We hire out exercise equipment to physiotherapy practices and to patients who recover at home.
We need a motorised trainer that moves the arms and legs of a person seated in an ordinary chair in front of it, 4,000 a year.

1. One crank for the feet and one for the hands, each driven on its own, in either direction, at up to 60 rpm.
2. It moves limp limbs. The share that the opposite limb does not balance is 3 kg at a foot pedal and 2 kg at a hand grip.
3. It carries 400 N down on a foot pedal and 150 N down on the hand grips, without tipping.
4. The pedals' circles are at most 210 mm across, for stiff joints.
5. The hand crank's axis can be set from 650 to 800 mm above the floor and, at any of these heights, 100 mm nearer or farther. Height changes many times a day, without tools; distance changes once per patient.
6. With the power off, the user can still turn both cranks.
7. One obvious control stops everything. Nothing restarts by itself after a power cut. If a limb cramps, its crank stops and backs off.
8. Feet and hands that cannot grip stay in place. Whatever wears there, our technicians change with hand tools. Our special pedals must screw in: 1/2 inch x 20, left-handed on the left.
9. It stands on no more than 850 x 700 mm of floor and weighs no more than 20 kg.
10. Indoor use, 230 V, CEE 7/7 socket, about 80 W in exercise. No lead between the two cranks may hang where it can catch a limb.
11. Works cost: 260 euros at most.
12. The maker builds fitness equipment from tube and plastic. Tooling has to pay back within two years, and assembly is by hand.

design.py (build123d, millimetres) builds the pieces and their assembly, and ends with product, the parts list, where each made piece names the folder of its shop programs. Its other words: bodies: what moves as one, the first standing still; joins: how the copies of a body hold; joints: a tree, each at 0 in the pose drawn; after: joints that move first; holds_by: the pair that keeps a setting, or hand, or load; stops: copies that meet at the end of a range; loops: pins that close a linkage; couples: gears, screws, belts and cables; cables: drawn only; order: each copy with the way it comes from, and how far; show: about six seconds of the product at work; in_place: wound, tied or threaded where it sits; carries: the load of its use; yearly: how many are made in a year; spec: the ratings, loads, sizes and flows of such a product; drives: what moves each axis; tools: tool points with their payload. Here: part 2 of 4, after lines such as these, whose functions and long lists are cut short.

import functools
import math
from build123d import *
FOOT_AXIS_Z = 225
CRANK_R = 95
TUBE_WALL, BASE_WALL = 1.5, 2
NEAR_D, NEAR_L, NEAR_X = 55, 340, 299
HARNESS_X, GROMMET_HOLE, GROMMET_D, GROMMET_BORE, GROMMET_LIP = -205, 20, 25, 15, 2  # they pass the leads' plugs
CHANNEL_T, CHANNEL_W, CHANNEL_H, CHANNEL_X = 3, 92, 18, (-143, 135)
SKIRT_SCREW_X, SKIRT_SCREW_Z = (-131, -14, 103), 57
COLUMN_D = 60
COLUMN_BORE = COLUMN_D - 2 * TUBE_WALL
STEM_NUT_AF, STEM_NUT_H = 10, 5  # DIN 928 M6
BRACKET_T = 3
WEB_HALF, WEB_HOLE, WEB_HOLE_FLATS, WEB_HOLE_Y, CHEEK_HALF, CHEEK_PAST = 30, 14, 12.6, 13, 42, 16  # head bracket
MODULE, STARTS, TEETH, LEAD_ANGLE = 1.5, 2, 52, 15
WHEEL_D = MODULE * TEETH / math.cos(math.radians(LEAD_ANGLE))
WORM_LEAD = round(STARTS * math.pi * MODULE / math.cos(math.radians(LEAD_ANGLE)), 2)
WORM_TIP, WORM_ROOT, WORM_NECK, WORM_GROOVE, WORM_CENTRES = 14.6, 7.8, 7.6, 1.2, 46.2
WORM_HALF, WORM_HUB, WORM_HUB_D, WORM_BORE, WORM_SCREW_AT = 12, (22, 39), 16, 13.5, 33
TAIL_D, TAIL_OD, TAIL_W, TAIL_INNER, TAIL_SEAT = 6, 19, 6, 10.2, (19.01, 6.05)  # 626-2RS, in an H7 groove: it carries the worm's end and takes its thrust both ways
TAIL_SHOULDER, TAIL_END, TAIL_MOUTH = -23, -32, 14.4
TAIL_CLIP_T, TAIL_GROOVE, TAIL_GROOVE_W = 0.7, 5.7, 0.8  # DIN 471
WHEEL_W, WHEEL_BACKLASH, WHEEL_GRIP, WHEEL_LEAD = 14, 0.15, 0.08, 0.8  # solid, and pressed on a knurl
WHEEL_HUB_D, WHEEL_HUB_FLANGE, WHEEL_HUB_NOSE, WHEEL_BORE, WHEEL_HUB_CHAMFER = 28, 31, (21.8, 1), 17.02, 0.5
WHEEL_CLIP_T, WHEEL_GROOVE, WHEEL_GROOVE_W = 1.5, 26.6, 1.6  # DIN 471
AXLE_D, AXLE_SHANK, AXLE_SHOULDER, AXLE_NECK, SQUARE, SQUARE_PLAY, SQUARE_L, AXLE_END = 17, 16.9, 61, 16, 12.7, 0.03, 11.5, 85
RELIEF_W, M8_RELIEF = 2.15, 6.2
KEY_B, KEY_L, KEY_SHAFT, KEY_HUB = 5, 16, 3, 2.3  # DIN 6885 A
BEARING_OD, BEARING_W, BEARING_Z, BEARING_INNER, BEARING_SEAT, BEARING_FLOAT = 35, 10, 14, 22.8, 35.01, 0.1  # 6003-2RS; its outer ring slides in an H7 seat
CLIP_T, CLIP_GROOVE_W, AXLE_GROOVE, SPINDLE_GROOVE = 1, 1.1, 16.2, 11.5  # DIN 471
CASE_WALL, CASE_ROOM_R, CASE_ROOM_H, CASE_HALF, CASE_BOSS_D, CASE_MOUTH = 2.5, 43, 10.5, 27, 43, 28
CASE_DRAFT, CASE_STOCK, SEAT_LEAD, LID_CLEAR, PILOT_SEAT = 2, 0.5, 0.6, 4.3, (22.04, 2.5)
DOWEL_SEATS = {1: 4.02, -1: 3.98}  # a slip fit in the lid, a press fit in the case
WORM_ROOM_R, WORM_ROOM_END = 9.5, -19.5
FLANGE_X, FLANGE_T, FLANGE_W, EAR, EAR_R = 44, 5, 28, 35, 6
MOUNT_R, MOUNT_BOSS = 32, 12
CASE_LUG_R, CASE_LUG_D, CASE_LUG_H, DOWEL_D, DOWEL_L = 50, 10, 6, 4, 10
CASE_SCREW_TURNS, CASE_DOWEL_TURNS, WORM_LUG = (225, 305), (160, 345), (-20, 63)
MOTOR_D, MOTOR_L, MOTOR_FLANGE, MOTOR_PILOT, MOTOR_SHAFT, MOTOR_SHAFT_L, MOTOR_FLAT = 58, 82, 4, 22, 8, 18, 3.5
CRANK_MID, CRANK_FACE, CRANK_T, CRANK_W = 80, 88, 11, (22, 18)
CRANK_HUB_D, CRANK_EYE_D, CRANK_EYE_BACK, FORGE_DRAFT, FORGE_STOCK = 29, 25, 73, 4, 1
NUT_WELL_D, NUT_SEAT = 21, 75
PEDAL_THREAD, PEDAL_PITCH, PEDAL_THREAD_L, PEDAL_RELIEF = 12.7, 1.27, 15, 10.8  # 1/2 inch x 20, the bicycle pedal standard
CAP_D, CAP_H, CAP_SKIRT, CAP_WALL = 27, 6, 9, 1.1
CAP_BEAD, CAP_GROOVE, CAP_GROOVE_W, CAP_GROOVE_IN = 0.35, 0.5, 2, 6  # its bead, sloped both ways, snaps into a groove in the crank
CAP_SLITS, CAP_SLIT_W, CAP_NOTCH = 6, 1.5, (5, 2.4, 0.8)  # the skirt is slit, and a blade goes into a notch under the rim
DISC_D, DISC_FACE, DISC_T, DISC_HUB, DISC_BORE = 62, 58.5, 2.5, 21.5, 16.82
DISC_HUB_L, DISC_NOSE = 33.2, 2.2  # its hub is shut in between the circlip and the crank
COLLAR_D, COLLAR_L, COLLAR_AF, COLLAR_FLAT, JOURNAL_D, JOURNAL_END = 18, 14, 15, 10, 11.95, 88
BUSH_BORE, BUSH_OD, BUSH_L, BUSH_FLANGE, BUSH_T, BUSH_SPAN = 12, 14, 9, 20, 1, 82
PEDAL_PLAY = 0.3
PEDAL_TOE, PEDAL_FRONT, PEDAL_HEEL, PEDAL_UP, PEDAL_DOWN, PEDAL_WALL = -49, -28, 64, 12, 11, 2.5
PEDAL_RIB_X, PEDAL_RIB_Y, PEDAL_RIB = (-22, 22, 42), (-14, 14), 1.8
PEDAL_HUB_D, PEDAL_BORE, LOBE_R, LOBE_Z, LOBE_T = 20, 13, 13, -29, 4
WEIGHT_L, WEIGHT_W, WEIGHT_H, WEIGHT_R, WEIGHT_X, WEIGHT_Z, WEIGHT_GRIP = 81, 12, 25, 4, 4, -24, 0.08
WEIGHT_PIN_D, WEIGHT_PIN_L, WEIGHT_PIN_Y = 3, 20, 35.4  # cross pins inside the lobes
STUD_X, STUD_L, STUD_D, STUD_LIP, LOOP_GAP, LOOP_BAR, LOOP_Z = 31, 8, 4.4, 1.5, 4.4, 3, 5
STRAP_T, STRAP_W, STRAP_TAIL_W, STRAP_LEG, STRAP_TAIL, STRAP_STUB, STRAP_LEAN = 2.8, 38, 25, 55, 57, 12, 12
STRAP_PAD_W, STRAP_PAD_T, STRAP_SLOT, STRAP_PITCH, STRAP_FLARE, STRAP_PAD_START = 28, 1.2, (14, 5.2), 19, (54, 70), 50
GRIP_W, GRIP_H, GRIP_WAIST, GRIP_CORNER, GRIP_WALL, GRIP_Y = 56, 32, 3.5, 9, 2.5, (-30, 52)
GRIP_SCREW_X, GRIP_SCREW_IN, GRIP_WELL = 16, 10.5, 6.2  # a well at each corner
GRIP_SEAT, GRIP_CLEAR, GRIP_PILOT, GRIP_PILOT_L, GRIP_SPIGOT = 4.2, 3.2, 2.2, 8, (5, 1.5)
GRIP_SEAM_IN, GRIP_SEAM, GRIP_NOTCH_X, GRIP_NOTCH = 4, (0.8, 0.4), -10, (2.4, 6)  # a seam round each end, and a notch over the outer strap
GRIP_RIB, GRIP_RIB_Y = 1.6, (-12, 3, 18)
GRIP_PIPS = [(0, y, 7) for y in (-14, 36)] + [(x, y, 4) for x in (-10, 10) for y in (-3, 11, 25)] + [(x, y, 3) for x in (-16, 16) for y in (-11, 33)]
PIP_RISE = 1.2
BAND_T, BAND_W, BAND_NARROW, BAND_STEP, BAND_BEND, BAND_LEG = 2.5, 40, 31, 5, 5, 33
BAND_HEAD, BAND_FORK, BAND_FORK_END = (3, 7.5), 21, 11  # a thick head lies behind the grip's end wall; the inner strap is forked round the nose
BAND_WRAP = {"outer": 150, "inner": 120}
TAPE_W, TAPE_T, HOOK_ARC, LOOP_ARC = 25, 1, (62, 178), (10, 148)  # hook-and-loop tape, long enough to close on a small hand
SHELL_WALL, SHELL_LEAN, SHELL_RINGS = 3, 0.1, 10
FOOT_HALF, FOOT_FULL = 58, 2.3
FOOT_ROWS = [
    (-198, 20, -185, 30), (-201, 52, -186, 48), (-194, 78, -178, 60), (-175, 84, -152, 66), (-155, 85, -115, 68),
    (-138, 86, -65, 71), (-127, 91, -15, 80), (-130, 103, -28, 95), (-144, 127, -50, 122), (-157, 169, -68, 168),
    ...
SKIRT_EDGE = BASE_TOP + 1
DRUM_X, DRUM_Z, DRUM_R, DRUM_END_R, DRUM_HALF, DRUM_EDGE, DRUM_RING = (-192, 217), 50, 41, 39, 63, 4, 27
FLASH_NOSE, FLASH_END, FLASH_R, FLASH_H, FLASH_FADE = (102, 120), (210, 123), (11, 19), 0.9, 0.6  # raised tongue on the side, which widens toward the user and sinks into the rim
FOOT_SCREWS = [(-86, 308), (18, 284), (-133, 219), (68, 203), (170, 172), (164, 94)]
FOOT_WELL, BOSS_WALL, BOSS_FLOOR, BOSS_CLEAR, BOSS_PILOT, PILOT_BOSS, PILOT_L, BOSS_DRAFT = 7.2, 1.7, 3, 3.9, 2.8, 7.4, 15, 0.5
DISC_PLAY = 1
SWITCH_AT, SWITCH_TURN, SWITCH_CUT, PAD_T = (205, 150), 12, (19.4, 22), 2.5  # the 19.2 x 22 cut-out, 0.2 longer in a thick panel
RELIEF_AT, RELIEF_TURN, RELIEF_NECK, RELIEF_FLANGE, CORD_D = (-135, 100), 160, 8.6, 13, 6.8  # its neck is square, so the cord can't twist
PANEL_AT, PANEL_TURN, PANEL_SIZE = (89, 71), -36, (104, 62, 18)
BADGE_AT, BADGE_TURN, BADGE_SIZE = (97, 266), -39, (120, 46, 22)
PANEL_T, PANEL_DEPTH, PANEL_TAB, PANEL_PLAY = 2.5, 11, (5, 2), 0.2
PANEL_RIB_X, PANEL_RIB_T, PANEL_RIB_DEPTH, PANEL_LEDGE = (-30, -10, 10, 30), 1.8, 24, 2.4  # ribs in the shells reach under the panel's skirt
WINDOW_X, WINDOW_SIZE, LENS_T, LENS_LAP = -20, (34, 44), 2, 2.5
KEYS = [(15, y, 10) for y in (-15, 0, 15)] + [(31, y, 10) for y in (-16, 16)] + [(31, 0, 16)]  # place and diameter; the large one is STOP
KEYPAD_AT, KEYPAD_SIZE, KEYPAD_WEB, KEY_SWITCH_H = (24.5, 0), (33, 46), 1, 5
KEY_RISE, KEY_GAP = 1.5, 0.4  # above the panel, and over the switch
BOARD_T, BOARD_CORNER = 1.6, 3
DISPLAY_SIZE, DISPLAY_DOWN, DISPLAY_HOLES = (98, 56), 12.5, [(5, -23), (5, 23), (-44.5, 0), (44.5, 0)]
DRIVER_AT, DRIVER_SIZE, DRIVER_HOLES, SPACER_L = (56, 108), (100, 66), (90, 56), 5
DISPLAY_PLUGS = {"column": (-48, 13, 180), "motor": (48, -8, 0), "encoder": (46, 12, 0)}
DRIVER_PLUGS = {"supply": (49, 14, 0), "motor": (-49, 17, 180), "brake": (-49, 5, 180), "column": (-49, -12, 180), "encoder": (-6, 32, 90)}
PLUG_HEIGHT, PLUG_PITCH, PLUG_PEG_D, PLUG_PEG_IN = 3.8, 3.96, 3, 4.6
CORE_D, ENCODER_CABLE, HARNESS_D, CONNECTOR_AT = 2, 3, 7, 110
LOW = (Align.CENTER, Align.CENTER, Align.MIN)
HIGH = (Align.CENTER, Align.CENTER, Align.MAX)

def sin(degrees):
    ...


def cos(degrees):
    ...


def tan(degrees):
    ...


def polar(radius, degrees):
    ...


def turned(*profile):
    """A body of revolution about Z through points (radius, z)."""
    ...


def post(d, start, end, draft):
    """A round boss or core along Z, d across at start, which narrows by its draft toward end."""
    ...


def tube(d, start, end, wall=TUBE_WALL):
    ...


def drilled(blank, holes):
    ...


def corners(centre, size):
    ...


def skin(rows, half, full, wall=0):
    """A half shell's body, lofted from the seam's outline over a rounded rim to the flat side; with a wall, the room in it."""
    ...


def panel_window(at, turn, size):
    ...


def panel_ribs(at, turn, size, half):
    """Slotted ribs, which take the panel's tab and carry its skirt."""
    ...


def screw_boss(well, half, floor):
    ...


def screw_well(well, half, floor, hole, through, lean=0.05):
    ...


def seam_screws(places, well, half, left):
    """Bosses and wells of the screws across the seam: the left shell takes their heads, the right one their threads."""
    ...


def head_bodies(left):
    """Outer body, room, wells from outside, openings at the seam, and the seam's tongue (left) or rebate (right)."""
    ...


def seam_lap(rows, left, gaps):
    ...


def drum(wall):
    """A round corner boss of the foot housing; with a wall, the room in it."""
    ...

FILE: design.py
def pad(at, turn, size, start, end, below=0):
    """A block at the seam, from start to end along the outward direction turn."""
    with BuildPart() as block:
        with Locations(Location((*at, -below), turn)):
            with Locations((start, 0)):
                Box(end - start, size[0], size[1] / 2 + below, align=(Align.MIN, Align.CENTER, Align.MIN))
    return block.part


def flash():
    """The raised tongue follows the foot shell's side."""
    (x0, z0), (x1, z1), (nose, end) = FLASH_NOSE, FLASH_END, FLASH_R
    with BuildPart() as tongue:
        with BuildSketch(Plane.XY.offset(FOOT_HALF / 2)):
            with BuildLine():
                Polyline((x0, z0 - nose), (x1, z1 - end), (x1, z1 + end), (x0, z0 + nose))
                ThreePointArc((x0, z0 + nose), (x0 - nose, z0), (x0, z0 - nose))
            make_face()
        extrude(amount=FOOT_HALF, dir=(0, 0, 1))
        with Locations((-FLASH_FADE, FLASH_FADE, FLASH_H)):
            add(skin(FOOT_ROWS, FOOT_HALF, FOOT_FULL), mode=Mode.INTERSECT)
    return tongue.part


@functools.cache
def foot_skins():
    seats = ((SWITCH_AT, SWITCH_TURN, (SWITCH_CUT[0] + 4, SWITCH_CUT[1] + 3)), (RELIEF_AT, RELIEF_TURN, (RELIEF_FLANGE + 1, RELIEF_FLANGE + 1)))
    with BuildPart() as hollows:
        with Locations(*[(x, DRUM_Z) for x in DRUM_X]):
            add(drum(SHELL_WALL))
        for at, turn, size in seats:
            add(pad(at, turn, size, -16, -PAD_T, SHELL_WALL))
    with BuildPart() as below:
        with Locations(Location((0, SKIRT_EDGE), (-0.6, 0, 0))):
            Box(4 * NEAR_X, 100, 200, align=(Align.CENTER, Align.MAX, Align.CENTER))
    with BuildPart() as whole:
        add(skin(FOOT_ROWS, FOOT_HALF, FOOT_FULL))
        with Locations(*[(x, DRUM_Z) for x in DRUM_X]):
            add(drum(0))
        for at, turn, size in seats:  # flat seats for the switch and the cord's relief
            add(pad(at, turn, (size[0] + 2 * PAD_T, size[1] + 2 * PAD_T), -14, 0))
        add(flash())
        add(below.part, mode=Mode.SUBTRACT)
    with BuildPart() as room:
        add(skin(FOOT_ROWS, FOOT_HALF, FOOT_FULL, SHELL_WALL))
        add(hollows.part)
        add(panel_ribs(BADGE_AT, BADGE_TURN, BADGE_SIZE, FOOT_HALF), mode=Mode.SUBTRACT)
    cuts = ((SWITCH_AT, SWITCH_TURN, SWITCH_CUT), (RELIEF_AT, RELIEF_TURN, (RELIEF_NECK, RELIEF_NECK)))
    openings = [panel_window(BADGE_AT, BADGE_TURN, BADGE_SIZE), *[pad(*cut, -2 * PAD_T, 2 * PAD_T, SHELL_WALL) for cut in cuts]]
    return whole.part, room.part, openings, [hollows.part, below.part]


def foot_bodies(left):
    whole, hollow, openings, gaps = foot_skins()
    bosses, wells = seam_screws(FOOT_SCREWS, FOOT_WELL, FOOT_HALF, left)
    skirt = [(x, SKIRT_SCREW_Z) for x in SKIRT_SCREW_X]
    with BuildPart() as room:
        add(hollow)
        add(bosses, mode=Mode.SUBTRACT)
        with Locations(*skirt):
            add(screw_boss(FOOT_WELL, FOOT_HALF, CHANNEL_W / 2), mode=Mode.SUBTRACT)
    with BuildPart() as sunk:
        add(wells)
        with Locations(*skirt):
            add(screw_well(FOOT_WELL, FOOT_HALF, CHANNEL_W / 2 + BOSS_FLOOR, BOSS_CLEAR, CHANNEL_W / 2))
        with Locations((0, FOOT_AXIS_Z)):
            add(post(DISC_D + 2 * DISC_PLAY, FOOT_HALF - SHELL_WALL - 2, FOOT_HALF + 1, -2))
    return whole, room.part, sunk.part, openings, seam_lap(FOOT_ROWS, left, openings + gaps)


def shell(bodies, left):
    whole, room, sunk, openings, band = bodies(left)
    with BuildPart() as half:
        add(whole)
        add(room, mode=Mode.SUBTRACT)
        add(sunk, mode=Mode.SUBTRACT)
        add(openings, mode=Mode.SUBTRACT)
        add(band, mode=Mode.ADD if left else Mode.SUBTRACT)
        if not left:
            mirror(about=Plane.XY, mode=Mode.REPLACE)
    return half.part


def make_left_head_shell():
    return shell(head_bodies, True)


def make_right_head_shell():
    return shell(head_bodies, False)


def make_left_foot_shell():
    return shell(foot_bodies, True)


def make_right_foot_shell():
    return shell(foot_bodies, False)


def panel_bodies(size):
    """Outside and hollow of a top panel, whose face lies on Z = 0."""
    length, width, corner = size
    with BuildPart() as whole:
        with BuildSketch(Plane.XY.offset(-PANEL_DEPTH)):
            RectangleRounded(length, width, corner)
        extrude(amount=PANEL_DEPTH, taper=1)
        fillet(whole.faces().sort_by(Axis.Z)[-1].edges(), 1.5)
        with Locations((0, 0, -PANEL_DEPTH)):
            Box(2 * PANEL_RIB_X[-1] + 6, width + 2 * PANEL_TAB[0], PANEL_TAB[1], align=LOW)
    with BuildPart() as room:
        with BuildSketch(Plane.XY.offset(-PANEL_DEPTH)):
            RectangleRounded(length - 4, width - 4, corner - 2)
        extrude(amount=PANEL_DEPTH - PANEL_T, taper=1)
    return whole.part, room.part


def badge_bodies():
    """Outside and hollow of the badge panel, whose cross ribs bear a heel."""
    whole, hollow = panel_bodies(BADGE_SIZE)
    with BuildPart() as room:
        add(hollow)
        with BuildSketch(Plane.XY.offset(-PANEL_T)):
            with Locations(*[(x, 0) for x in PANEL_RIB_X]):
                Rectangle(PANEL_RIB_T, BADGE_SIZE[1])
        extrude(amount=PANEL_T + 1 - PANEL_DEPTH, taper=1, mode=Mode.SUBTRACT)
    return whole, room.part


def make_badge_panel():
    whole, room = badge_bodies()
    with BuildPart() as panel:
        add(whole)
        add(room, mode=Mode.SUBTRACT)
    return panel.part


def display_bodies():
    """Outside, hollow, the board's four posts with their pilot holes, and the window and key holes."""
    whole, room = panel_bodies(PANEL_SIZE)
    with BuildPart() as posts:
        with Locations(*DISPLAY_HOLES):
            add(post(6, -PANEL_T, -DISPLAY_DOWN, 1))
            add(post(2.4, -DISPLAY_DOWN, -PANEL_T - 0.5, 0.5), mode=Mode.SUBTRACT)
    with BuildPart() as holes:
        with BuildSketch(Plane.XY.offset(-PANEL_T)):
            with Locations((WINDOW_X, 0)):
                RectangleRounded(*WINDOW_SIZE, 3)
            for x, y, d in KEYS:
                with Locations((x, y)):
                    Circle(d / 2 + 0.3)
        extrude(amount=PANEL_T, taper=-2)
    return whole, room, posts.part, holes.part


def make_display_panel():
    whole, room, posts, holes = display_bodies()
    with BuildPart() as panel:
        add(whole)
        add([room, holes], mode=Mode.SUBTRACT)
        add(posts)
    return panel.part


def make_display_lens():
    with BuildPart() as lens:
        with BuildSketch():
            RectangleRounded(WINDOW_SIZE[0] + 2 * LENS_LAP, WINDOW_SIZE[1] + 2 * LENS_LAP, 8)
        extrude(amount=-LENS_T)
    return lens.part


def key_top(d):
    """A key, which stands on the keypad's web."""
    top = PANEL_T + KEY_RISE
    return turned((0, 0), (d / 2, 0), (d / 2 - 0.1, top - 0.6), (d / 2 - 0.8, top), (0, top))


def make_stop_key():
    return key_top(KEYS[-1][2])


def keypad_bodies():
    """Five keys and the seat of the STOP key on a web, whose rim stands on the display board; the panel's underside is Z = 0."""
    tall = DISPLAY_DOWN - PANEL_T
    with BuildPart() as whole:
        with BuildSketch(Plane.XY.offset(-tall)):
            with Locations(KEYPAD_AT):
                RectangleRounded(*KEYPAD_SIZE, 6)
        extrude(amount=tall, taper=1)
        for x, y, d in KEYS[:-1]:
            with Locations((x, y)):
                add(key_top(d))
    with BuildPart() as room:
        with BuildSketch(Plane.XY.offset(-tall)):
            with Locations(KEYPAD_AT):
                RectangleRounded(KEYPAD_SIZE[0] - 2.6, KEYPAD_SIZE[1] - 2.6, 4.7)
        extrude(amount=tall - KEYPAD_WEB, taper=1)
        with Locations(*[(x, y) for x, y, d in KEYS]):  # stems, down to the switches
            add(post(4.6, 0, KEY_SWITCH_H + KEY_GAP - tall, 3), mode=Mode.SUBTRACT)
    return whole.part, room.part


def make_keypad():
    whole, room = keypad_bodies()
    with BuildPart() as keypad:
        add(whole)
        add(room, mode=Mode.SUBTRACT)
    return keypad.part


def board(size, holes, plugs):
    x, y, turn = plugs["column"]
    with BuildPart() as card:
        with BuildSketch():
            RectangleRounded(*size, BOARD_CORNER)
            with Locations(*holes):
                Circle(1.6, mode=Mode.SUBTRACT)
            with Locations(Vector(x, y) - polar(PLUG_PEG_IN, turn)):  # for the socket's peg
                Circle(PLUG_PEG_D / 2, mode=Mode.SUBTRACT)
        extrude(amount=BOARD_T)
    return card.part


def make_display_board():
    return board(DISPLAY_SIZE, DISPLAY_HOLES, DISPLAY_PLUGS)


def make_driver_board():
    return board(DRIVER_SIZE, corners((0, 0), DRIVER_HOLES), DRIVER_PLUGS)


# ================================================================ gear unit: Z along the axle, X toward the motor, Y toward the worm


def case_holes(hand):
    """Places of the three screws, the two dowels and the two mounting holes in one half of the case."""
    flip = lambda places: [(x, hand * y) for x, y in places]
    screws = [polar(CASE_LUG_R, turn) for turn in CASE_SCREW_TURNS] + [WORM_LUG]
    dowels = [polar(CASE_LUG_R, turn) for turn in CASE_DOWEL_TURNS]
    return flip(screws), flip(dowels), [(-MOUNT_R, 0), (MOUNT_R, 0)]


def tunnel(r, start, end, hand):
    """A half round along the worm, with draft at its sides and ends."""
    lean = r * tan(CASE_DRAFT)
    with BuildPart() as body:
        with BuildSketch(Plane.YZ.offset(start - 1)):
            with Locations((hand * WORM_CENTRES, -r * sin(CASE_DRAFT) - CASE_STOCK)):
                Circle(r * (1 + sin(CASE_DRAFT)) + CASE_STOCK)
        extrude(amount=end - start + 2)
        with BuildSketch(Plane.XZ):
            Polygon((start, -CASE_STOCK), (end, -CASE_STOCK), (end - lean, r + 1), (start + lean, r + 1), align=None)
        extrude(amount=2 * WORM_CENTRES, both=True, mode=Mode.INTERSECT)
    return body.part


@functools.cache
def case_bodies(hand):
    """Outside and hollow of a case half as cast: the lid (hand 1) or the case (hand -1). The joint face is milled to Z = 0."""
    screws, dowels, mounts = case_holes(hand)
    roof, y, low = CASE_ROOM_H + CASE_WALL, hand * WORM_CENTRES, -CASE_STOCK
    with BuildPart() as whole:
        add(post(2 * (CASE_ROOM_R + CASE_WALL), low, roof, CASE_DRAFT))
        fillet(whole.edges().sort_by(Axis.Z)[-1], 3)
        add(post(CASE_BOSS_D + 1, roof - 1, CASE_HALF, CASE_DRAFT))
        add(tunnel(WORM_ROOM_R + CASE_WALL, TAIL_END - 1, FLANGE_X - 1, hand))
        with BuildSketch(Plane.YZ.offset(FLANGE_X - 2 * FLANGE_T)):  # motor flange and its ear
            with BuildLine():
                Polyline((y - EAR_R, EAR + 1), (y - FLANGE_W / 2, 10), (y - FLANGE_W / 2 - 0.4, low), (y + FLANGE_W / 2 + 0.4, low), (y + FLANGE_W / 2, 10), (y + EAR_R, EAR + 1))
                ThreePointArc((y + EAR_R, EAR + 1), (y, EAR + EAR_R), (y - EAR_R, EAR + 1))
            make_face()
        flange = extrude(amount=3 * FLANGE_T, dir=(1, 0, 0), mode=Mode.PRIVATE)
        with BuildSketch(Plane.XZ):
            Polygon((FLANGE_X - FLANGE_T - 0.6, low), (FLANGE_X + 1, low), (FLANGE_X + 0.3, EAR + EAR_R + 1), (FLANGE_X - FLANGE_T + 0.1, EAR + EAR_R + 1), align=None)
        add(flange & extrude(amount=2 * WORM_CENTRES, both=True, mode=Mode.PRIVATE))
        for x, lug_y in screws + dowels:
            with Locations((x, lug_y)):
                add(post(CASE_LUG_D + 0.4, low, CASE_LUG_H, CASE_DRAFT))
        with Locations(*mounts):
            add(post(MOUNT_BOSS + 1, roof - 1, CASE_HALF, CASE_DRAFT))
        with BuildSketch(Plane.XY.offset(roof - 1)):  # ribs from the bearing's boss to the mounting bosses
            Rectangle(2 * MOUNT_R, CASE_WALL + 1)
        extrude(amount=CASE_HALF - roof - 2, taper=CASE_DRAFT)
    seat, top = BEARING_OD / 2 - CASE_STOCK, BEARING_Z + BEARING_W - CASE_STOCK
    with BuildPart() as room:
        add(post(2 * CASE_ROOM_R, low, CASE_ROOM_H, CASE_DRAFT))
        fillet(room.edges().sort_by(Axis.Z)[-1], 0.8)
        add(turned((0, 0), (seat + 0.4, 0), (seat - 0.2, top), (CASE_MOUTH / 2 + 0.05, top), (CASE_MOUTH / 2 - 0.05, CASE_HALF), (0, CASE_HALF)))
        add(tunnel(WORM_ROOM_R, WORM_ROOM_END, FLANGE_X + 3, hand))
        add(tunnel(TAIL_MOUTH / 2, TAIL_END - 3, WORM_ROOM_END + 1, hand))
        add(tunnel(TAIL_OD / 2 - 1.2, TAIL_SHOULDER - TAIL_W + CASE_STOCK, TAIL_SHOULDER - CASE_STOCK, hand))
        with Locations(*mounts):  # cored, for the drill
            add(post(4.6, CASE_ROOM_H - 1, CASE_HALF, 1.5))
    return whole.part, room.part


def case_half(hand):
    whole, room = case_bodies(hand)
    screws, dowels, mounts = case_holes(hand)
    r, y, floor = BEARING_SEAT / 2, hand * WORM_CENTRES, BEARING_Z + BEARING_W + BEARING_FLOAT
    with BuildPart() as half:
        add(whole)
        add(room, mode=Mode.SUBTRACT)
        split(bisect_by=Plane.XY)
        add(turned((0, CASE_ROOM_H), (r + SEAT_LEAD, CASE_ROOM_H), (r, CASE_ROOM_H + SEAT_LEAD), (r, floor), (0, floor)), mode=Mode.SUBTRACT)
        with Locations(Plane((TAIL_SHOULDER - TAIL_W / 2, y, 0), z_dir=(1, 0, 0))):
            Cylinder(TAIL_SEAT[0] / 2, TAIL_SEAT[1], mode=Mode.SUBTRACT)
        with Locations(Plane((FLANGE_X, y, 0), z_dir=(1, 0, 0))):
            Box(3 * EAR, FLANGE_W + 2, 2, align=LOW, mode=Mode.SUBTRACT)
            Cylinder(PILOT_SEAT[0] / 2, PILOT_SEAT[1], align=HIGH, mode=Mode.SUBTRACT)
        with Locations(Plane((FLANGE_X, y, EAR), z_dir=(1, 0, 0))):
            Cylinder(2.5, FLANGE_T + 1, align=HIGH, mode=Mode.SUBTRACT)  # M5
        for places, d in ((screws, LID_CLEAR if hand > 0 else 4), (dowels, DOWEL_SEATS[hand]), (mounts, 6)):
            for at in places:
                with Locations(at):
                    Cylinder(d / 2, CASE_HALF if d > 5 else CASE_LUG_H, align=LOW, mode=Mode.SUBTRACT)
    return half.part


def make_gear_lid():
    return case_half(1)


def make_gear_case():
    return case_half(-1)


def tooth_outline(turn):
    """The worm wheel's involute teeth in a section across its axis."""
    r = WHEEL_D / 2
    pressure = math.atan(tan(20) / cos(LEAD_ANGLE))
    involute = lambda angle: math.tan(angle) - angle
    half = lambda at: math.degrees((math.pi * r / TEETH - WHEEL_BACKLASH / 2) / 2 / r + involute(pressure) - involute(math.acos(r * math.cos(pressure) / at)))
    flank, edges = (r - 1.25 * MODULE, r, r + MODULE), []
    for k in range(TEETH):
        mid = turn + 360 * k / TEETH
        rise, fall = [polar(at, mid - half(at)) for at in flank], [polar(at, mid + half(at)) for at in reversed(flank)]
        edges += [Edge.make_three_point_arc(*rise), Edge.make_line(rise[2], fall[0]), Edge.make_three_point_arc(*fall), Edge.make_line(fall[2], polar(flank[0], mid + 360 / TEETH - half(flank[0])))]
    return Wire(edges)

def make_wheel_hub():
    """The wheel lies between its flange and a circlip, and the bearings' inner rings stop on its ends."""
    r, flange, nose, floor, side = (d / 2 for d in (WHEEL_HUB_D, WHEEL_HUB_FLANGE, WHEEL_HUB_NOSE[0], WHEEL_GROOVE, WHEEL_W))
    step, lead = BEARING_Z - WHEEL_HUB_NOSE[1], WHEEL_HUB_CHAMFER
    back = [(0, -BEARING_Z), (nose, -BEARING_Z), (nose, -step), (flange - lead, -step), (flange, lead - step), (flange, -side), (r, -side)]
    front = [(r, side), (floor, side), (floor, side + WHEEL_GROOVE_W), (r, side + WHEEL_GROOVE_W), (r, step - lead), (r - lead, step), (nose, step), (nose, BEARING_Z), (0, BEARING_Z)]
    with BuildPart() as hub:
        add(turned(*back, *front))
        Hole(WHEEL_BORE / 2)
        chamfer(hub.edges().filter_by(GeomType.CIRCLE).group_by(SortBy.RADIUS)[0], lead)
        Box(AXLE_D / 2 + KEY_HUB, KEY_B, 2 * BEARING_Z, align=(Align.MIN, Align.CENTER, Align.CENTER), mode=Mode.SUBTRACT)
    return hub.part


def make_worm_wheel():
    twist, bore, side = math.degrees(WHEEL_W * tan(LEAD_ANGLE) / WHEEL_D), (WHEEL_HUB_D - WHEEL_GRIP) / 2, WHEEL_W / 2
    with BuildPart() as wheel:
        add(Solid.extrude_linear_with_rotation(Face(Pos(0, 0, -side) * tooth_outline(-twist)), (0, 0, -side), (0, 0, WHEEL_W), 2 * twist))
        add(turned((0, -side), (bore + WHEEL_LEAD, -side), (bore, WHEEL_LEAD - side), (bore, side), (0, side)), mode=Mode.SUBTRACT)
    return wheel.part


def make_worm():
    tip, root, neck, hub, journal, bore = (d / 2 for d in (WORM_TIP, WORM_ROOT, WORM_NECK, WORM_HUB_D, TAIL_D, MOTOR_SHAFT + 0.02))
    (start, end), clip = WORM_HUB, TAIL_SHOULDER - TAIL_W
    flank = (tip + 0.3 - root) * tan(20)
    tail = [(0, TAIL_END), (journal - 0.4, TAIL_END), (journal, TAIL_END + 0.4), (journal, clip - TAIL_GROOVE_W), (TAIL_GROOVE / 2, clip - TAIL_GROOVE_W), (TAIL_GROOVE / 2, clip), (journal, clip), (journal, TAIL_SHOULDER), (neck, TAIL_SHOULDER)]
    socket = [(bore + 0.39, end), (bore, end - 0.4), (bore, end - WORM_BORE), (bore - 0.11, end - WORM_BORE), (bore - 0.11, end - WORM_BORE - 0.5), (0, end - WORM_BORE - 1.92)]
    with BuildPart() as groove:
        with BuildSketch(Plane.XZ):
            Polygon((root, -WORM_GROOVE / 2), (tip + 0.3, -WORM_GROOVE / 2 - flank), (tip + 0.3, WORM_GROOVE / 2 + flank), (root, WORM_GROOVE / 2), align=None)
        sweep(path=Edge.make_helix(WORM_LEAD, WORM_LEAD, root), is_frenet=True)
    with BuildPart() as worm:
        add(turned(*tail, (neck, -WORM_HALF), (tip, -WORM_HALF), (tip, WORM_HALF), (neck, WORM_HALF), (neck, start), (hub, start), (hub, end - 0.5), (hub - 0.5, end), *socket))
        for k in range(-4, 3):
            with Locations((0, 0, k * WORM_LEAD / STARTS)):
                add(groove.part, mode=Mode.SUBTRACT)
        with Locations(Location((0, 0, WORM_SCREW_AT), (0, 90, 0))):
            Cylinder(2, hub, align=LOW, mode=Mode.SUBTRACT)  # M4
    return worm.part


def axle_profile():
    """One half of the axle as turned, from its middle; the bearing slides along the shank to its seat."""
    r, shank, groove, neck, clip = AXLE_D / 2, AXLE_SHANK / 2, AXLE_GROOVE / 2, AXLE_NECK / 2, BEARING_Z + BEARING_W
    square = AXLE_SHOULDER + SQUARE_L
    return [(r, clip), (groove, clip), (groove, clip + CLIP_GROOVE_W), (shank, clip + CLIP_GROOVE_W), (shank, AXLE_SHOULDER - (shank - neck)), (neck, AXLE_SHOULDER), (neck, square - 0.6), (neck - 0.6, square), (M8_RELIEF / 2, square), (M8_RELIEF / 2, square + RELIEF_W), (4, square + RELIEF_W), (4, AXLE_END - 0.8), (3.2, AXLE_END), (0, AXLE_END)]


def make_axle():
    half = axle_profile()
    with BuildPart() as axle:
        add(turned(*[(r, -z) for r, z in reversed(half)], *half))
        for way in (-1, 1):
            with BuildSketch(Plane.XY.offset(way * AXLE_SHOULDER)):
                Circle(AXLE_D)
                Rectangle(SQUARE - SQUARE_PLAY, SQUARE - SQUARE_PLAY, mode=Mode.SUBTRACT)
            extrude(amount=way * SQUARE_L, mode=Mode.SUBTRACT)
        with BuildSketch(Plane.YZ.offset(AXLE_D / 2 - KEY_SHAFT)):
            SlotOverall(KEY_L + 0.1, KEY_B, rotation=90)
        extrude(amount=KEY_SHAFT, mode=Mode.SUBTRACT)
    return axle.part


# ================================================================ cranks: Z outward, from the arm's middle plane


def forged_boss(d, low, high):
    r, lean = d / 2, tan(FORGE_DRAFT)
    with BuildPart() as boss:
        with BuildSketch(Plane.XZ) as section:
            Polygon((0, low), (r + low * lean, low), (r, 0), (r - high * lean, high), (0, high), align=None)
            fillet(section.vertices().filter_by(lambda v: v.X > 1 and abs(v.Y) > 1), 2)
        revolve(axis=Axis.Z)
    return boss.part


def crank_forging():
    top = CRANK_FACE - CRANK_MID + FORGE_STOCK
    with BuildPart() as forging:
        for x, width in zip((0, CRANK_R), CRANK_W):
            with BuildSketch(Plane.YZ.offset(x)) as section:
                side, high = width / 2 - CRANK_T / 2 * tan(FORGE_DRAFT), CRANK_T / 2
                Polygon((width / 2, 0), (side, high), (-side, high), (-width / 2, 0), (-side, -high), (side, -high), align=None)
                fillet(section.vertices().filter_by(lambda v: abs(v.Y) > 1), 4.5)
        loft()
        add(forged_boss(CRANK_HUB_D, AXLE_SHOULDER - CRANK_MID - FORGE_STOCK, top))
        with Locations((CRANK_R, 0)):
            add(forged_boss(CRANK_EYE_D, CRANK_EYE_BACK - CRANK_MID, top))
    return forging.part


@functools.cache
def crank():
    with BuildPart() as arm:
        add(crank_forging())
        split(bisect_by=Plane.XY.offset(CRANK_FACE - CRANK_MID), keep=Keep.BOTTOM)
        split(bisect_by=Plane.XY.offset(AXLE_SHOULDER - CRANK_MID))
        with Locations((0, 0, NUT_SEAT - CRANK_MID)):
            Cylinder(NUT_WELL_D / 2, CRANK_FACE - NUT_SEAT, align=LOW, mode=Mode.SUBTRACT)
        with Locations((0, 0, CRANK_FACE - CRANK_MID - CAP_GROOVE_IN)):
            Cylinder(NUT_WELL_D / 2 + CAP_GROOVE, CAP_GROOVE_W, align=HIGH, mode=Mode.SUBTRACT)
        with BuildSketch():
            RectangleRounded(SQUARE, SQUARE, 0.5)
            with Locations((CRANK_R, 0)):
                Circle(PEDAL_THREAD / 2)
        extrude(amount=CRANK_HUB_D, both=True, mode=Mode.SUBTRACT)
    return arm.part


def make_left_crank():  # left-hand pedal thread
    return crank()


def make_right_crank():
    return crank().moved(Location())


def cap_notch():
    with BuildPart() as notch:
        with Locations((0, CAP_D / 2 - CAP_NOTCH[1])):
            Box(CAP_NOTCH[0], CAP_D, CAP_NOTCH[2], align=(Align.CENTER, Align.MIN, Align.MIN))
        with Locations((0, CAP_D / 2 - 1)):
            Box(CAP_NOTCH[0], CAP_D, CAP_H, align=(Align.CENTER, Align.MIN, Align.MIN))
    return notch.part


def cap_bodies():
    """Outside and hollow of the hub cap, whose rim lies on Z = 0."""
    rim, skirt, crest, groove = CAP_D / 2, NUT_WELL_D / 2 - 0.05, NUT_WELL_D / 2 + CAP_BEAD, -CAP_GROOVE_IN
    bead = [(skirt, groove + 0.05), (crest, groove - CAP_BEAD), (crest, groove - CAP_BEAD - 0.3), (skirt, groove - CAP_GROOVE_W + 0.1)]
    dome = (rim**2 + (CAP_H - 0.8) ** 2) / (2 * (CAP_H - 0.8))
    crown = lambda r, drop: (r, CAP_H - drop - dome + math.sqrt(dome**2 - r * r))
    bodies = []
    for r, drop, wall in ((rim, 0, [(rim + 0.02, 0), (skirt, 0), *bead, (skirt - 0.2, -CAP_SKIRT)]), (skirt - CAP_WALL - 0.15, 1.8, [(skirt - CAP_WALL, -CAP_SKIRT)])):
        with BuildPart() as body:
            with BuildSketch(Plane.XZ):
                with BuildLine():
                    ThreePointArc(crown(0, drop), crown(r / 2, drop), crown(r, drop))
                    Polyline(crown(r, drop), *wall, (0, -CAP_SKIRT), crown(0, drop))
                make_face()
            revolve(axis=Axis.Z)
        bodies.append(body.part)
    with BuildPart() as room:
        with BuildSketch():
            with PolarLocations(skirt, CAP_SLITS):
                Rectangle(4 * CAP_WALL, CAP_SLIT_W)
        extrude(amount=-CAP_SKIRT, taper=-1)
        add(bodies[0], mode=Mode.INTERSECT)
        add(bodies[1])
    return bodies[0], room.part


def make_hub_cap():
    whole, room = cap_bodies()
    with BuildPart() as cap:
        add(whole)
        add([room, cap_notch()], mode=Mode.SUBTRACT)
    return cap.part


def disc_bodies():
    """Outside and cored bore of the crank disc, whose face lies on Z = 0."""
    r, hub, bore = DISC_D / 2, DISC_HUB / 2, DISC_BORE / 2 - 0.3
    whole = turned((0, DISC_NOSE), (hub, DISC_NOSE), (hub + 0.1, 0), (r - 0.8, 0), (r - 0.05, -0.6), (r, -DISC_T), (hub + 0.9, -DISC_T), (hub + 0.3, -DISC_T - 0.6), (hub, -DISC_HUB_L), (0, -DISC_HUB_L))
    return whole, turned((0, DISC_NOSE), (bore - 0.1, DISC_NOSE), (bore + 0.22, 0.7 - DISC_HUB_L), (bore + 0.9, -DISC_HUB_L), (0, -DISC_HUB_L))


def make_crank_disc():
    whole, bore = disc_bodies()
    with BuildPart() as disc:
        add(whole)
        add(bore, mode=Mode.SUBTRACT)
        Cylinder(DISC_BORE / 2, 2 * DISC_HUB_L, mode=Mode.SUBTRACT)
    return disc.part


SPINDLE_CLIP = COLLAR_L + BUSH_SPAN + 2 * (BUSH_T + PEDAL_PLAY)


def spindle_profile():
    """The pedal spindle as turned; its collar seats on Z = 0."""
    thread, collar, journal, groove, end = PEDAL_THREAD / 2, COLLAR_D / 2, JOURNAL_D / 2, SPINDLE_GROOVE / 2, COLLAR_L + JOURNAL_END
    relief = PEDAL_RELIEF / 2
    return [(0, -PEDAL_THREAD_L), (thread - 0.8, -PEDAL_THREAD_L), (thread, 0.8 - PEDAL_THREAD_L), (thread, -RELIEF_W), (relief, -RELIEF_W), (relief, 0), (collar, 0), (collar, COLLAR_L), (journal, COLLAR_L), (journal, SPINDLE_CLIP), (groove, SPINDLE_CLIP), (groove, SPINDLE_CLIP + CLIP_GROOVE_W), (journal, SPINDLE_CLIP + CLIP_GROOVE_W), (journal, end - 0.6), (journal - 0.6, end), (0, end)]


def spindle():
    with BuildPart() as pin:
        add(turned(*spindle_profile()))
        with Locations(*[(way * COLLAR_AF, 0) for way in (-1, 1)]):
            Box(COLLAR_AF, COLLAR_D, COLLAR_FLAT, align=LOW, mode=Mode.SUBTRACT)
    return pin.part


def make_left_spindle():  # left-hand thread
    return spindle()


def make_right_spindle():
    return spindle()


# ================================================================ pedals: Y along the spindle, X toward the user, Z up from the tread


def along_y(shape):
    """A body of revolution, with its axis turned from Z to Y."""
    return shape.rotate(Axis.X, -90)


def pedal_plan(inset):
    with BuildSketch() as plan:
        with Locations((PEDAL_TOE + inset, 0)):
            Rectangle(PEDAL_HEEL - PEDAL_TOE - 2 * inset, BUSH_SPAN - 2 * inset, align=(Align.MIN, Align.CENTER))
        fillet(plan.vertices().group_by(Axis.X)[0], 20 - inset)
        fillet(plan.vertices().group_by(Axis.X)[-1], 6 - inset)
    return plan.sketch


def pedal_cells(front):
    """The pockets between the ribs, from front to the heel."""
    with BuildSketch() as cells:
        add(pedal_plan(PEDAL_WALL))
        with Locations(*[(x, 0) for x in PEDAL_RIB_X]):
            Rectangle(PEDAL_RIB, BUSH_SPAN, mode=Mode.SUBTRACT)
        with Locations(*[(0, y) for y in PEDAL_RIB_Y]):
            Rectangle(-2 * PEDAL_TOE, PEDAL_RIB, mode=Mode.SUBTRACT)
        with Locations((front, 0)):
            Rectangle(BUSH_SPAN, BUSH_SPAN, align=(Align.MAX, Align.CENTER), mode=Mode.SUBTRACT)
    return cells.sketch


def pedal_cores():
    """What the two side cores leave free: the spindle's bore with its bush seats, and the weight's seats."""
    half, seat, bore = BUSH_SPAN / 2, BUSH_OD / 2 - 0.02, PEDAL_BORE / 2
    with BuildPart() as core:
        add(along_y(turned((0, 0), (bore - 0.3, 0), (bore + 0.05, half - BUSH_L), (seat, half - BUSH_L), (seat, half + 1), (0, half + 1))))
        with BuildSketch(Plane.XZ.offset(LOBE_T + 1 - half)):
            with Locations((WEIGHT_X, WEIGHT_Z)):
                RectangleRounded(WEIGHT_W - WEIGHT_GRIP, WEIGHT_H - WEIGHT_GRIP, WEIGHT_R - WEIGHT_GRIP / 2)
        extrude(amount=-LOBE_T - 2)
    return [core.part, core.part.mirror(Plane.XZ)]


LOOP_H = PEDAL_UP - LOOP_Z - 1
LOOP_X, LOOP_L = STUD_X - (LOOP_Z + LOOP_H / 2) * tan(STRAP_LEAN), STRAP_TAIL_W / cos(STRAP_LEAN) + LOOP_H * tan(STRAP_LEAN)


@functools.cache
def pedal_body():
    half, web = BUSH_SPAN / 2, PEDAL_WALL / 2
    with BuildPart() as side:  # the lobe for the weight, the strap's loop and its stud
        with BuildSketch(Plane.XZ.offset(-half)):
            with BuildLine():
                fore, tip, aft = (Vector(WEIGHT_X, LOBE_Z) + polar(LOBE_R, turn) for turn in (214, 270, 357))
                Polyline(fore, (PEDAL_FRONT, -web), (WEIGHT_X + LOBE_R + 1.5, -web), aft)
                ThreePointArc(aft, tip, fore)
            make_face()
        extrude(amount=LOBE_T + 1, dir=(0, -1, 0))
        with BuildSketch(Plane.YZ):
            Polygon((half - LOBE_T, 0), (half, 0), (half - 50 * tan(0.6), -50), (half - LOBE_T + 50 * tan(0.6), -50), align=None)
        extrude(amount=half, both=True, mode=Mode.INTERSECT)
        with BuildSketch(Plane.XY.offset(LOOP_Z)):
            with Locations((LOOP_X, half - 1)):
                RectangleRounded(LOOP_L + 2 * LOOP_BAR, 2 * (LOOP_GAP + LOOP_BAR + 1), 3)
                Rectangle(LOOP_L, 2 * (LOOP_GAP + 1), mode=Mode.SUBTRACT)
                Rectangle(2 * LOOP_L, 4 * LOOP_GAP, align=(Align.CENTER, Align.MAX), mode=Mode.SUBTRACT)
        extrude(amount=LOOP_H, taper=1)
        for start, end, lip, taper in ((-1, STRAP_T + 0.2, 0, 0), (STRAP_T + 0.2, LOOP_GAP - 0.2, STUD_LIP, 25)):
            with BuildSketch(Plane.XZ.offset(-half - start)):
                with Locations((STUD_X, 0)):
                    SlotOverall(STUD_L + 2 * lip, STUD_D + 2 * lip)
            extrude(amount=start - end, taper=taper)
    with BuildPart() as pedal:
        extrude(pedal_plan(0), amount=PEDAL_UP, taper=0.6)
        extrude(pedal_plan(0), amount=-PEDAL_DOWN, taper=0.6)
        with BuildSketch(Plane.XZ):  # the toe plate is shallower
            Polygon((PEDAL_FRONT, -PEDAL_DOWN), (PEDAL_FRONT - 14, -web), (PEDAL_TOE - 1, -web), (PEDAL_TOE - 1, -PEDAL_DOWN), align=None)
        extrude(amount=BUSH_SPAN, both=True, mode=Mode.SUBTRACT)
        with BuildSketch(Plane.XY.offset(web)):
            add(pedal_cells(PEDAL_TOE))
        extrude(amount=PEDAL_UP, taper=-0.6, mode=Mode.SUBTRACT)
        with BuildSketch(Plane.XY.offset(-web)):
            add(pedal_cells(PEDAL_FRONT - 15))
        extrude(amount=-PEDAL_DOWN, taper=-0.6, mode=Mode.SUBTRACT)
        add(along_y(turned((0, 0.4 - half), (PEDAL_HUB_D / 2 - 0.5, 0.4 - half), (PEDAL_HUB_D / 2 - 0.5, half - 0.4), (0, half - 0.4))))
        add(side.part)
        add(side.part.mirror(Plane.XZ))
    return pedal.part


def make_foot_pedal():
    with BuildPart() as pedal:
        add(pedal_body())
        add(pedal_cores(), mode=Mode.SUBTRACT)
    return pedal.part


def make_pedal_weight():
    with BuildPart() as weight:
        with BuildSketch():
            RectangleRounded(WEIGHT_W, WEIGHT_H, WEIGHT_R)
        extrude(amount=WEIGHT_L / 2, both=True)
        with Locations((0, 0, -WEIGHT_PIN_Y), (0, 0, WEIGHT_PIN_Y)):
            Cylinder(WEIGHT_PIN_D / 2, WEIGHT_W, rotation=(0, 90, 0), mode=Mode.SUBTRACT)
    return weight.part


STRAP_IN = BUSH_SPAN / 2 + 0.1


def strap_arch(r, low):
    """All inside the strap's arch, out to r from its middle and down to low."""
    with BuildPart() as arch:
        with BuildSketch(Plane.YZ):
            with Locations((0, STRAP_LEG)):
                Circle(r)
                Rectangle(2 * r, STRAP_LEG - low, align=(Align.CENTER, Align.MAX))
        extrude(amount=2 * STRAP_W, both=True)
    return arch.part


def strap_side(narrow, wide, low):
    """The strap seen from the side: a tail that flares into a wider bow."""
    edge = [(narrow / 2, low), (narrow / 2, STRAP_FLARE[0]), (wide / 2, STRAP_FLARE[1]), (wide / 2, STRAP_LEG + BUSH_SPAN)]
    with BuildPart() as band:
        with BuildSketch(Plane.XZ) as outline:
            Polygon(*edge, *[(-x, z) for x, z in reversed(edge)], align=None)
            fillet(outline.vertices().group_by(Axis.Y)[0], narrow / 4)
        extrude(amount=BUSH_SPAN, both=True)
    return band.part


STRAP_SLOTS = [(side, k * STRAP_PITCH) for side, first in ((-1, -2), (1, 0)) for k in range(first, 3)]  # both legs are taken up: the arch stands 46 to 103 above the tread


def strap_blank():
    """Its slotted tail hangs at -Y; the studs lie on the Y axis."""
    with BuildPart() as strap:
        add(strap_arch(STRAP_IN + STRAP_T, -STRAP_TAIL) & strap_side(STRAP_TAIL_W, STRAP_W, -STRAP_TAIL))
        add(strap_arch(STRAP_IN + STRAP_T + STRAP_PAD_T, STRAP_PAD_START) & strap_side(STRAP_TAIL_W - 10, STRAP_PAD_W, STRAP_PAD_START))
        add(strap_arch(STRAP_IN, -STRAP_TAIL), mode=Mode.SUBTRACT)
        with Locations((0, STRAP_IN, -STRAP_STUB)):
            Box(STRAP_W, STRAP_IN, STRAP_TAIL, align=HIGH, mode=Mode.SUBTRACT)
    return strap.part


def make_foot_strap():
    with BuildPart() as strap:
        add(strap_blank())
        for side, z in STRAP_SLOTS:
            with BuildSketch(Plane.XZ):
                with Locations((0, z)):
                    SlotOverall(*STRAP_SLOT)
            extrude(amount=-side * BUSH_SPAN, mode=Mode.SUBTRACT)
    return strap.part


def grip_waist(y):
    """How far the grip's sides are drawn in at y."""
    return GRIP_WAIST * (1 - ((2 * y - sum(GRIP_Y)) / (GRIP_Y[1] - GRIP_Y[0])) ** 2)


def grip_block(wall):
    """One half of the waisted block; with a wall, the room in it."""
    start, end, tall = GRIP_Y[0] + wall, GRIP_Y[1] - wall, GRIP_H / 2 + 1 - wall
    with BuildPart() as block:
        for y in (GRIP_Y[0] - 1, sum(GRIP_Y) / 2, GRIP_Y[1] + 1):
            half, high = GRIP_W / 2 - wall - grip_waist(y), GRIP_H / 2 - wall - grip_waist(y) / 2
            with BuildSketch(Plane.XZ.offset(-y)) as section:
                Polygon((-half, 0), (half, 0), (half - high * tan(1.5), high), (high * tan(1.5) - half, high), align=None)
                fillet(section.vertices().group_by(Axis.Y)[-1], GRIP_CORNER - wall)
        loft()
        with BuildSketch(Plane.YZ) as side:
            Polygon((start, 0), (end, 0), (end - tall * tan(1), tall), (start + tall * tan(1), tall), align=None)
            fillet(side.vertices().group_by(Axis.Y)[-1], 4.5 - wall)
        extrude(amount=GRIP_W, both=True, mode=Mode.INTERSECT)
    return block.part


GRIP_SCREW_Y = (GRIP_Y[0] + GRIP_SCREW_IN, GRIP_Y[1] - GRIP_SCREW_IN)


@functools.cache
def grip_bodies():
    """Outside, hollow and screw wells of a grip half; two of them, face to face, are screwed shut round the bushes and the straps' heads."""
    half, seat, top = BUSH_SPAN / 2, BUSH_OD / 2 - 0.02, GRIP_H / 2
    heads, threads = ([(way * GRIP_SCREW_X, y) for y in GRIP_SCREW_Y] for way in (1, -1))
    with BuildPart() as nose:
        add(along_y(turned((0, -half), (PEDAL_HUB_D / 2, -half), (PEDAL_HUB_D / 2, GRIP_Y[0] + 1), (0, GRIP_Y[0] + 1))))
        split(bisect_by=Plane.XY)
        split(bisect_by=Plane((0, -half, 0), z_dir=(0, cos(0.6), -sin(0.6))))
    with BuildPart() as seams:
        with Locations((0, GRIP_Y[0] + GRIP_SEAM_IN), (0, GRIP_Y[1] - GRIP_SEAM_IN)):
            Box(2 * GRIP_W, GRIP_SEAM[0], GRIP_H, align=LOW)
        add(grip_block(GRIP_SEAM[1]), mode=Mode.SUBTRACT)
    with BuildPart() as whole:
        add(grip_block(0))
        add(seams.part, mode=Mode.SUBTRACT)
        add(nose.part)
        for x, y, d in GRIP_PIPS:
            with Locations((x, y, top - grip_waist(y) / 2 - 0.4)):
                add(turned((0, 0), (d / 2 + 0.3, 0), (d / 3, PIP_RISE), (d / 7, PIP_RISE + 0.4), (0, PIP_RISE + 0.4)))
        with Locations(*threads):  # spigots, which locate the other half
            add(post(GRIP_SPIGOT[0], 0, -GRIP_SPIGOT[1], 1))
    with BuildPart() as room:
        add(grip_block(GRIP_WALL))
        with BuildSketch():  # slots for the straps
            with Locations((0, GRIP_Y[1])):
                Rectangle(BAND_W + 0.4, 4 * GRIP_WALL)
            with Locations(*[(way * (BAND_W + BAND_FORK) / 4, GRIP_Y[0]) for way in (-1, 1)]):
                Rectangle((BAND_W - BAND_FORK) / 2 + 0.4, 4 * GRIP_WALL)
        extrude(amount=BAND_T / 2)
        with Locations((GRIP_NOTCH_X, GRIP_Y[1])):
            Box(GRIP_NOTCH[0], 4 * GRIP_WALL, GRIP_NOTCH[1], align=LOW)
        with BuildSketch():  # two ribs carry the outer bush; cross ribs and a spine carry the palm
            with Locations((0, half - 1.11)):
                Rectangle(2 * GRIP_SCREW_X, 2)
            with Locations(*[(0, y) for y in (*GRIP_RIB_Y, half - BUSH_L + 2)]):
                Rectangle(GRIP_W, GRIP_RIB)
        extrude(amount=top, taper=-0.6, mode=Mode.SUBTRACT)
        with BuildSketch(Plane.XY.offset(seat + 0.5)):
            with Locations((0, GRIP_Y[0])):
                Rectangle(GRIP_RIB, half - 1 - GRIP_Y[0], align=(Align.CENTER, Align.MIN))
        extrude(amount=top, taper=-0.6, mode=Mode.SUBTRACT)
        with Locations(*heads):
            add(screw_boss(GRIP_WELL, top, 0), mode=Mode.SUBTRACT)
            add(post(GRIP_SPIGOT[0] + 0.2, 0, GRIP_SPIGOT[1] + 0.2, 1))
        with Locations(*threads):
            add([post(GRIP_WELL, 0, top, -BOSS_DRAFT), screw_boss(GRIP_WELL, top, GRIP_PILOT_L - 2)], mode=Mode.SUBTRACT)
        add(along_y(turned((0, -half), (seat, -half), (seat, half), (BUSH_FLANGE / 2 + 0.3, half), (BUSH_FLANGE / 2 + 0.3, half + 1.5), (0, half + 1.5))))
    with BuildPart() as wells:
        with Locations(*heads):
            add(screw_well(GRIP_WELL, top, GRIP_SEAT, GRIP_CLEAR, GRIP_SPIGOT[1] + 0.2))
        with Locations(*threads):
            add(screw_well(GRIP_WELL, top, GRIP_PILOT_L, GRIP_PILOT, -GRIP_SPIGOT[1], 0.1))
    return whole.part, room.part, wells.part


def make_grip_half():
    whole, room, wells = grip_bodies()
    with BuildPart() as grip:
        add(whole)
        add([room, wells], mode=Mode.SUBTRACT)
    return grip.part


BAND_OUT = 0.5  # from the grip's end to the bend
BAND_ARCH = (GRIP_Y[1] - GRIP_Y[0] + BAND_T) / 2 + BAND_OUT + BAND_BEND + TAPE_T
BAND_RADII = {"outer": BAND_ARCH, "inner": BAND_ARCH - BAND_T - 2 * TAPE_T}
BAND_CENTRE = (0, GRIP_Y[1] + BAND_OUT + BAND_BEND - BAND_ARCH, -BAND_BEND - BAND_T / 2 - BAND_LEG)


def band_fork():
    """The gap between the inner strap's two prongs."""
    with BuildPart() as gap:
        with BuildSketch(Plane.XY.offset(-BAND_FORK_END)):
            Rectangle(BAND_FORK, BAND_W)
        extrude(amount=2 * BAND_W)
    return gap.part


def hand_strap(which):
    """A head inside the grip, a bend, a leg and an arch. The grip's end face is Y = 0."""
    t, r, bend_z = BAND_T, BAND_RADII[which], -BAND_BEND - BAND_T / 2
    leg_y, foot, wall = BAND_OUT + BAND_BEND, bend_z - BAND_LEG, GRIP_WALL + 0.1
    with BuildPart() as strap:
        with BuildSketch(Plane.YZ):
            with Locations((BAND_OUT, 0)):
                Rectangle(wall + BAND_OUT, t, align=(Align.MAX, Align.CENTER))
            with Locations((-wall, 0)):
                RectangleRounded(*BAND_HEAD, 0.5, align=(Align.MAX, Align.CENTER))
            with Locations((leg_y, bend_z)):
                Rectangle(t, BAND_LEG, align=(Align.MIN, Align.MAX))
            for centre, radius, start, turn in (((BAND_OUT, bend_z), BAND_BEND, 90, 90), ((leg_y - r, foot), r, 0, BAND_WRAP[which])):
                with BuildLine():
                    inside, outside = (CenterArc(centre, at, start, -turn) for at in (radius, radius + t))
                    Line(inside @ 0, outside @ 0)
                    Line(inside @ 1, outside @ 1)
                make_face()
        extrude(amount=BAND_W / 2, both=True)
        with BuildSketch(Plane.XZ):
            side = [(BAND_W / 2, BAND_HEAD[1]), (BAND_W / 2, foot + BAND_STEP), (BAND_NARROW / 2, foot), (BAND_NARROW / 2, foot - 2 * r)]
            Polygon(*side, *[(-x, z) for x, z in reversed(side)], align=None)
        extrude(amount=3 * r, both=True, mode=Mode.INTERSECT)
        if which == "inner":
            add(band_fork(), mode=Mode.SUBTRACT)
    return strap.part


def make_outer_hand_strap():
    return hand_strap("outer")


def make_inner_hand_strap():
    return hand_strap("inner")


# ================================================================ bought parts

# head diameter and height, and the size of the key or recess
HEADS = {
    "ISO4762": {4: (7, 4, 3), 5: (8.5, 5, 4), 6: (10, 6, 5), 8: (13, 8, 6), 10: (16, 10, 8)},
    "ISO7380": {6: (10.5, 3.3, 4), 8: (14, 4.4, 5)},
    "ISO7045": {3: (5.6, 2.4, 3), 4: (8, 3.1, 4.2)},
    "TAPPING": {2.9: (5.5, 2.4, 3), 3.5: (6.6, 2.9, 3.8), 3.9: (7.4, 3.2, 4.2)},
}
NUTS = {"DIN1587": {6: (10, 4.8, 7.2, 12), 8: (13, 6.4, 9.6, 16)}, "ISO10511": {4: (7, 3.2, 5, 5), 8: (13, 6.8, 9.2, 9.2), 10: (16, 8.4, 11.4, 11.4)}}  # flats, hexagon, thread and overall height
WASHER_T = 1.6
WASHERS = {6: (6.4, 12, WASHER_T), 8: (8.4, 16, WASHER_T), 10: (10.5, 20, 2)}


def make_screw(kind, d, length):
    head, high, key = HEADS[kind][d]
    r, tip = head / 2, [(d / 10, -length), (d / 2, 0.8 * d - length)] if kind == "TAPPING" else [(0.39 * d, -length), (d / 2, 0.12 * d - length)]
    crown = [(r, 0.9 * high), (0.9 * r, high)] if kind == "ISO4762" else [(r, 0.2 * high), (0.85 * r, 0.65 * high), (0.55 * r, high)]
    with BuildPart() as screw:
        add(turned((0, -length), *tip, (d / 2, 0), (r, 0), *crown, (0, high)))
        with BuildSketch(Plane.XY.offset(high)):
            if kind in ("ISO4762", "ISO7380"):
                RegularPolygon(key / 2, 6, major_radius=False)
            else:
                Rectangle(key, key / 5)
                Rectangle(key / 5, key)
        extrude(amount=-0.55 * high, mode=Mode.SUBTRACT)
    return screw.part


def make_nut(kind, d):
    flats, hexagon, thread, high = NUTS[kind][d]
    r = 0.47 * flats
    with BuildPart() as nut:
        with BuildSketch():
            RegularPolygon(flats / 2, 6, major_radius=False)
        extrude(amount=hexagon)
        Cylinder(r, high - r if kind == "DIN1587" else high, align=LOW)
        if kind == "DIN1587":
            with Locations((0, 0, high - r)):
                Sphere(r, arc_size1=0, align=LOW)
        Cylinder(d / 2, thread, align=LOW, mode=Mode.SUBTRACT)
    return nut.part


def sleeve(bore, outside, length):
    return turned((bore / 2, 0), (outside / 2, 0), (outside / 2, length), (bore / 2, length))


def make_washer(d):
    return sleeve(*WASHERS[d])


def make_lock_washer():
    with BuildPart() as washer:
        add(sleeve(6.1, 11.8, WASHER_T))
        Box(0.6, 6, WASHER_T, align=(Align.CENTER, Align.MIN, Align.MIN), mode=Mode.SUBTRACT)
    return washer.part


TOOTHED_T = 0.5


def make_toothed_washer():
    with BuildPart() as washer:
        add(sleeve(4.3, 8, TOOTHED_T))
        with PolarLocations(4, 10):
            Box(2, 0.6, TOOTHED_T, align=LOW, mode=Mode.SUBTRACT)
    return washer.part


SUNK_D, SUNK_HEAD, SUNK_L = 3.9, 7.5, 9.5


def make_sunk_screw():
    r, head = SUNK_D / 2, SUNK_HEAD / 2
    with BuildPart() as screw:
        add(turned((0, 0), (head, 0), (r, r - head), (r, 3 - SUNK_L), (0.4, -SUNK_L), (0, -SUNK_L)))
        with BuildSketch():
            Rectangle(4, 0.8)
            Rectangle(0.8, 4)
        extrude(amount=-1.4, mode=Mode.SUBTRACT)
    return screw.part


def make_flange_nut():
    with BuildPart() as nut:
        with BuildSketch():
            RegularPolygon(6.5, 6, major_radius=False)
        extrude(amount=8)
        add(turned((0, 0), (8.95, 0), (8.95, 1.2), (6.5, 2.3), (0, 2.3)))
        Cylinder(4, 8, align=LOW, mode=Mode.SUBTRACT)
    return nut.part


def make_set_screw(d, length, socket):
    with BuildPart() as screw:
        add(turned((0, -length), (0.39 * d, -length), (d / 2, d / 8 - length), (d / 2, 0), (0, 0)))
        with BuildSketch():
            RegularPolygon(d / 4, 6, major_radius=False)
        extrude(amount=-socket, mode=Mode.SUBTRACT)
    return screw.part


def make_dowel():
    r = DOWEL_D / 2
    return turned((0, 0), (r - 0.4, 0), (r, 0.4), (r, DOWEL_L - 0.4), (r - 0.4, DOWEL_L), (0, DOWEL_L))


def make_key():
    with BuildPart() as key:
        with BuildSketch():
            SlotOverall(KEY_L, KEY_B)
        extrude(amount=KEY_B)
        chamfer(key.edges().group_by(Axis.Z)[0] + key.edges().group_by(Axis.Z)[-1], 0.3)
    return key.part


def make_circlip(groove, lug, back, t=CLIP_T, gap=3.3, wide=3.4):
    """DIN 471, sprung into its groove; each lug is wide along the ring, and has a hole for the pliers."""
    inner, across = groove / 2, (gap + wide) / 2
    with BuildPart() as clip:
        with BuildSketch():
            with Locations((0, 0.2 * back)):
                Circle(inner + 0.8 * back)
            with Locations((0, -0.6 * inner)):
                Rectangle(gap + 2 * wide, inner + lug, align=(Align.CENTER, Align.MAX))
            Circle(inner + lug, mode=Mode.INTERSECT)
            Circle(inner, mode=Mode.SUBTRACT)
            Rectangle(gap, inner + 2 * lug, align=(Align.CENTER, Align.MAX), mode=Mode.SUBTRACT)
            with Locations(*[(way * across, -math.sqrt((inner + lug - wide / 2) ** 2 - across**2)) for way in (-1, 1)]):
                Circle(wide / 4, mode=Mode.SUBTRACT)
        extrude(amount=t)
    return clip.part


def make_outer_ring(inner, outside, width):
    r, bore = outside / 2, inner / 2 + 0.25
    return turned((bore, 0), (r - 0.3, 0), (r, 0.3), (r, width - 0.3), (r - 0.3, width), (bore, width))


def make_bush():
    bore, r, low = BUSH_BORE / 2, BUSH_OD / 2, BUSH_T - BUSH_L
    return turned((bore, low), (r - 0.45, low), (r, low + 0.8), (r, 0), (BUSH_FLANGE / 2, 0), (BUSH_FLANGE / 2, BUSH_T), (bore, BUSH_T))


def make_grommet():
    with BuildPart() as grommet:
        with Locations((0, 0, GROMMET_LIP / 2), (0, 0, -BASE_WALL - GROMMET_LIP / 2)):
            Cylinder(GROMMET_D / 2, GROMMET_LIP)
        fillet(grommet.edges().filter_by(GeomType.CIRCLE), 0.4 * GROMMET_LIP)
        Cylinder(GROMMET_HOLE / 2, BASE_WALL, align=HIGH)
        Cylinder(GROMMET_BORE / 2, GROMMET_D, mode=Mode.SUBTRACT)
    return grommet.part


def make_post_grommet():
    """A flat grommet, bent to the post's wall."""
    r = GROMMET_HOLE / 2
    with BuildPart() as grommet:
        with Locations(Rot(0, 90, 0)):
            add(sleeve(GROMMET_BORE, GROMMET_D, COLUMN_D))
        with Locations((0, 0, -2 * r)):
            add(sleeve(COLUMN_BORE - 2 * GROMMET_LIP, COLUMN_D + 2 * GROMMET_LIP, 4 * r), mode=Mode.INTERSECT)
        add(drilled(tube(COLUMN_D, -2 * r, 2 * r), [(0, 0, GROMMET_HOLE)]), mode=Mode.SUBTRACT)
    return grommet.part


HARNESS_RELIEF_H = 6.4

def make_harness_relief():
    r, bore, under = WEB_HOLE / 2, HARNESS_D / 2, -BRACKET_T - 0.1
    with BuildPart() as relief:
        add(turned((bore, 0), (r - 0.1, 0), (r - 0.1, under), (r + 0.5, under), (r - 0.9, under - 7), (bore, under - 7)))
        Box(2 * WEB_HOLE, WEB_HOLE_FLATS - 0.2, 2 * WEB_HOLE, mode=Mode.INTERSECT)
        add(sleeve(HARNESS_D, WEB_HOLE + 3, HARNESS_RELIEF_H))
    return relief.part


def make_spring_pin(d, length):
    """ISO 8752."""
    wall, slot = d / 5, 0.12 * d
    with BuildPart() as pin:
        Cylinder(d / 2, length, align=HIGH)
        chamfer(pin.edges().filter_by(GeomType.CIRCLE), wall / 2)
        Cylinder(d / 2 - wall, length, align=HIGH, mode=Mode.SUBTRACT)
        Box(slot, d, length, align=(Align.CENTER, Align.MAX, Align.MAX), mode=Mode.SUBTRACT)
    return pin.part


def make_weld_nut():
    with BuildPart() as nut:
        Box(STEM_NUT_AF, STEM_NUT_AF, STEM_NUT_H, align=HIGH)
        Hole(3)  # M6
    return nut.part
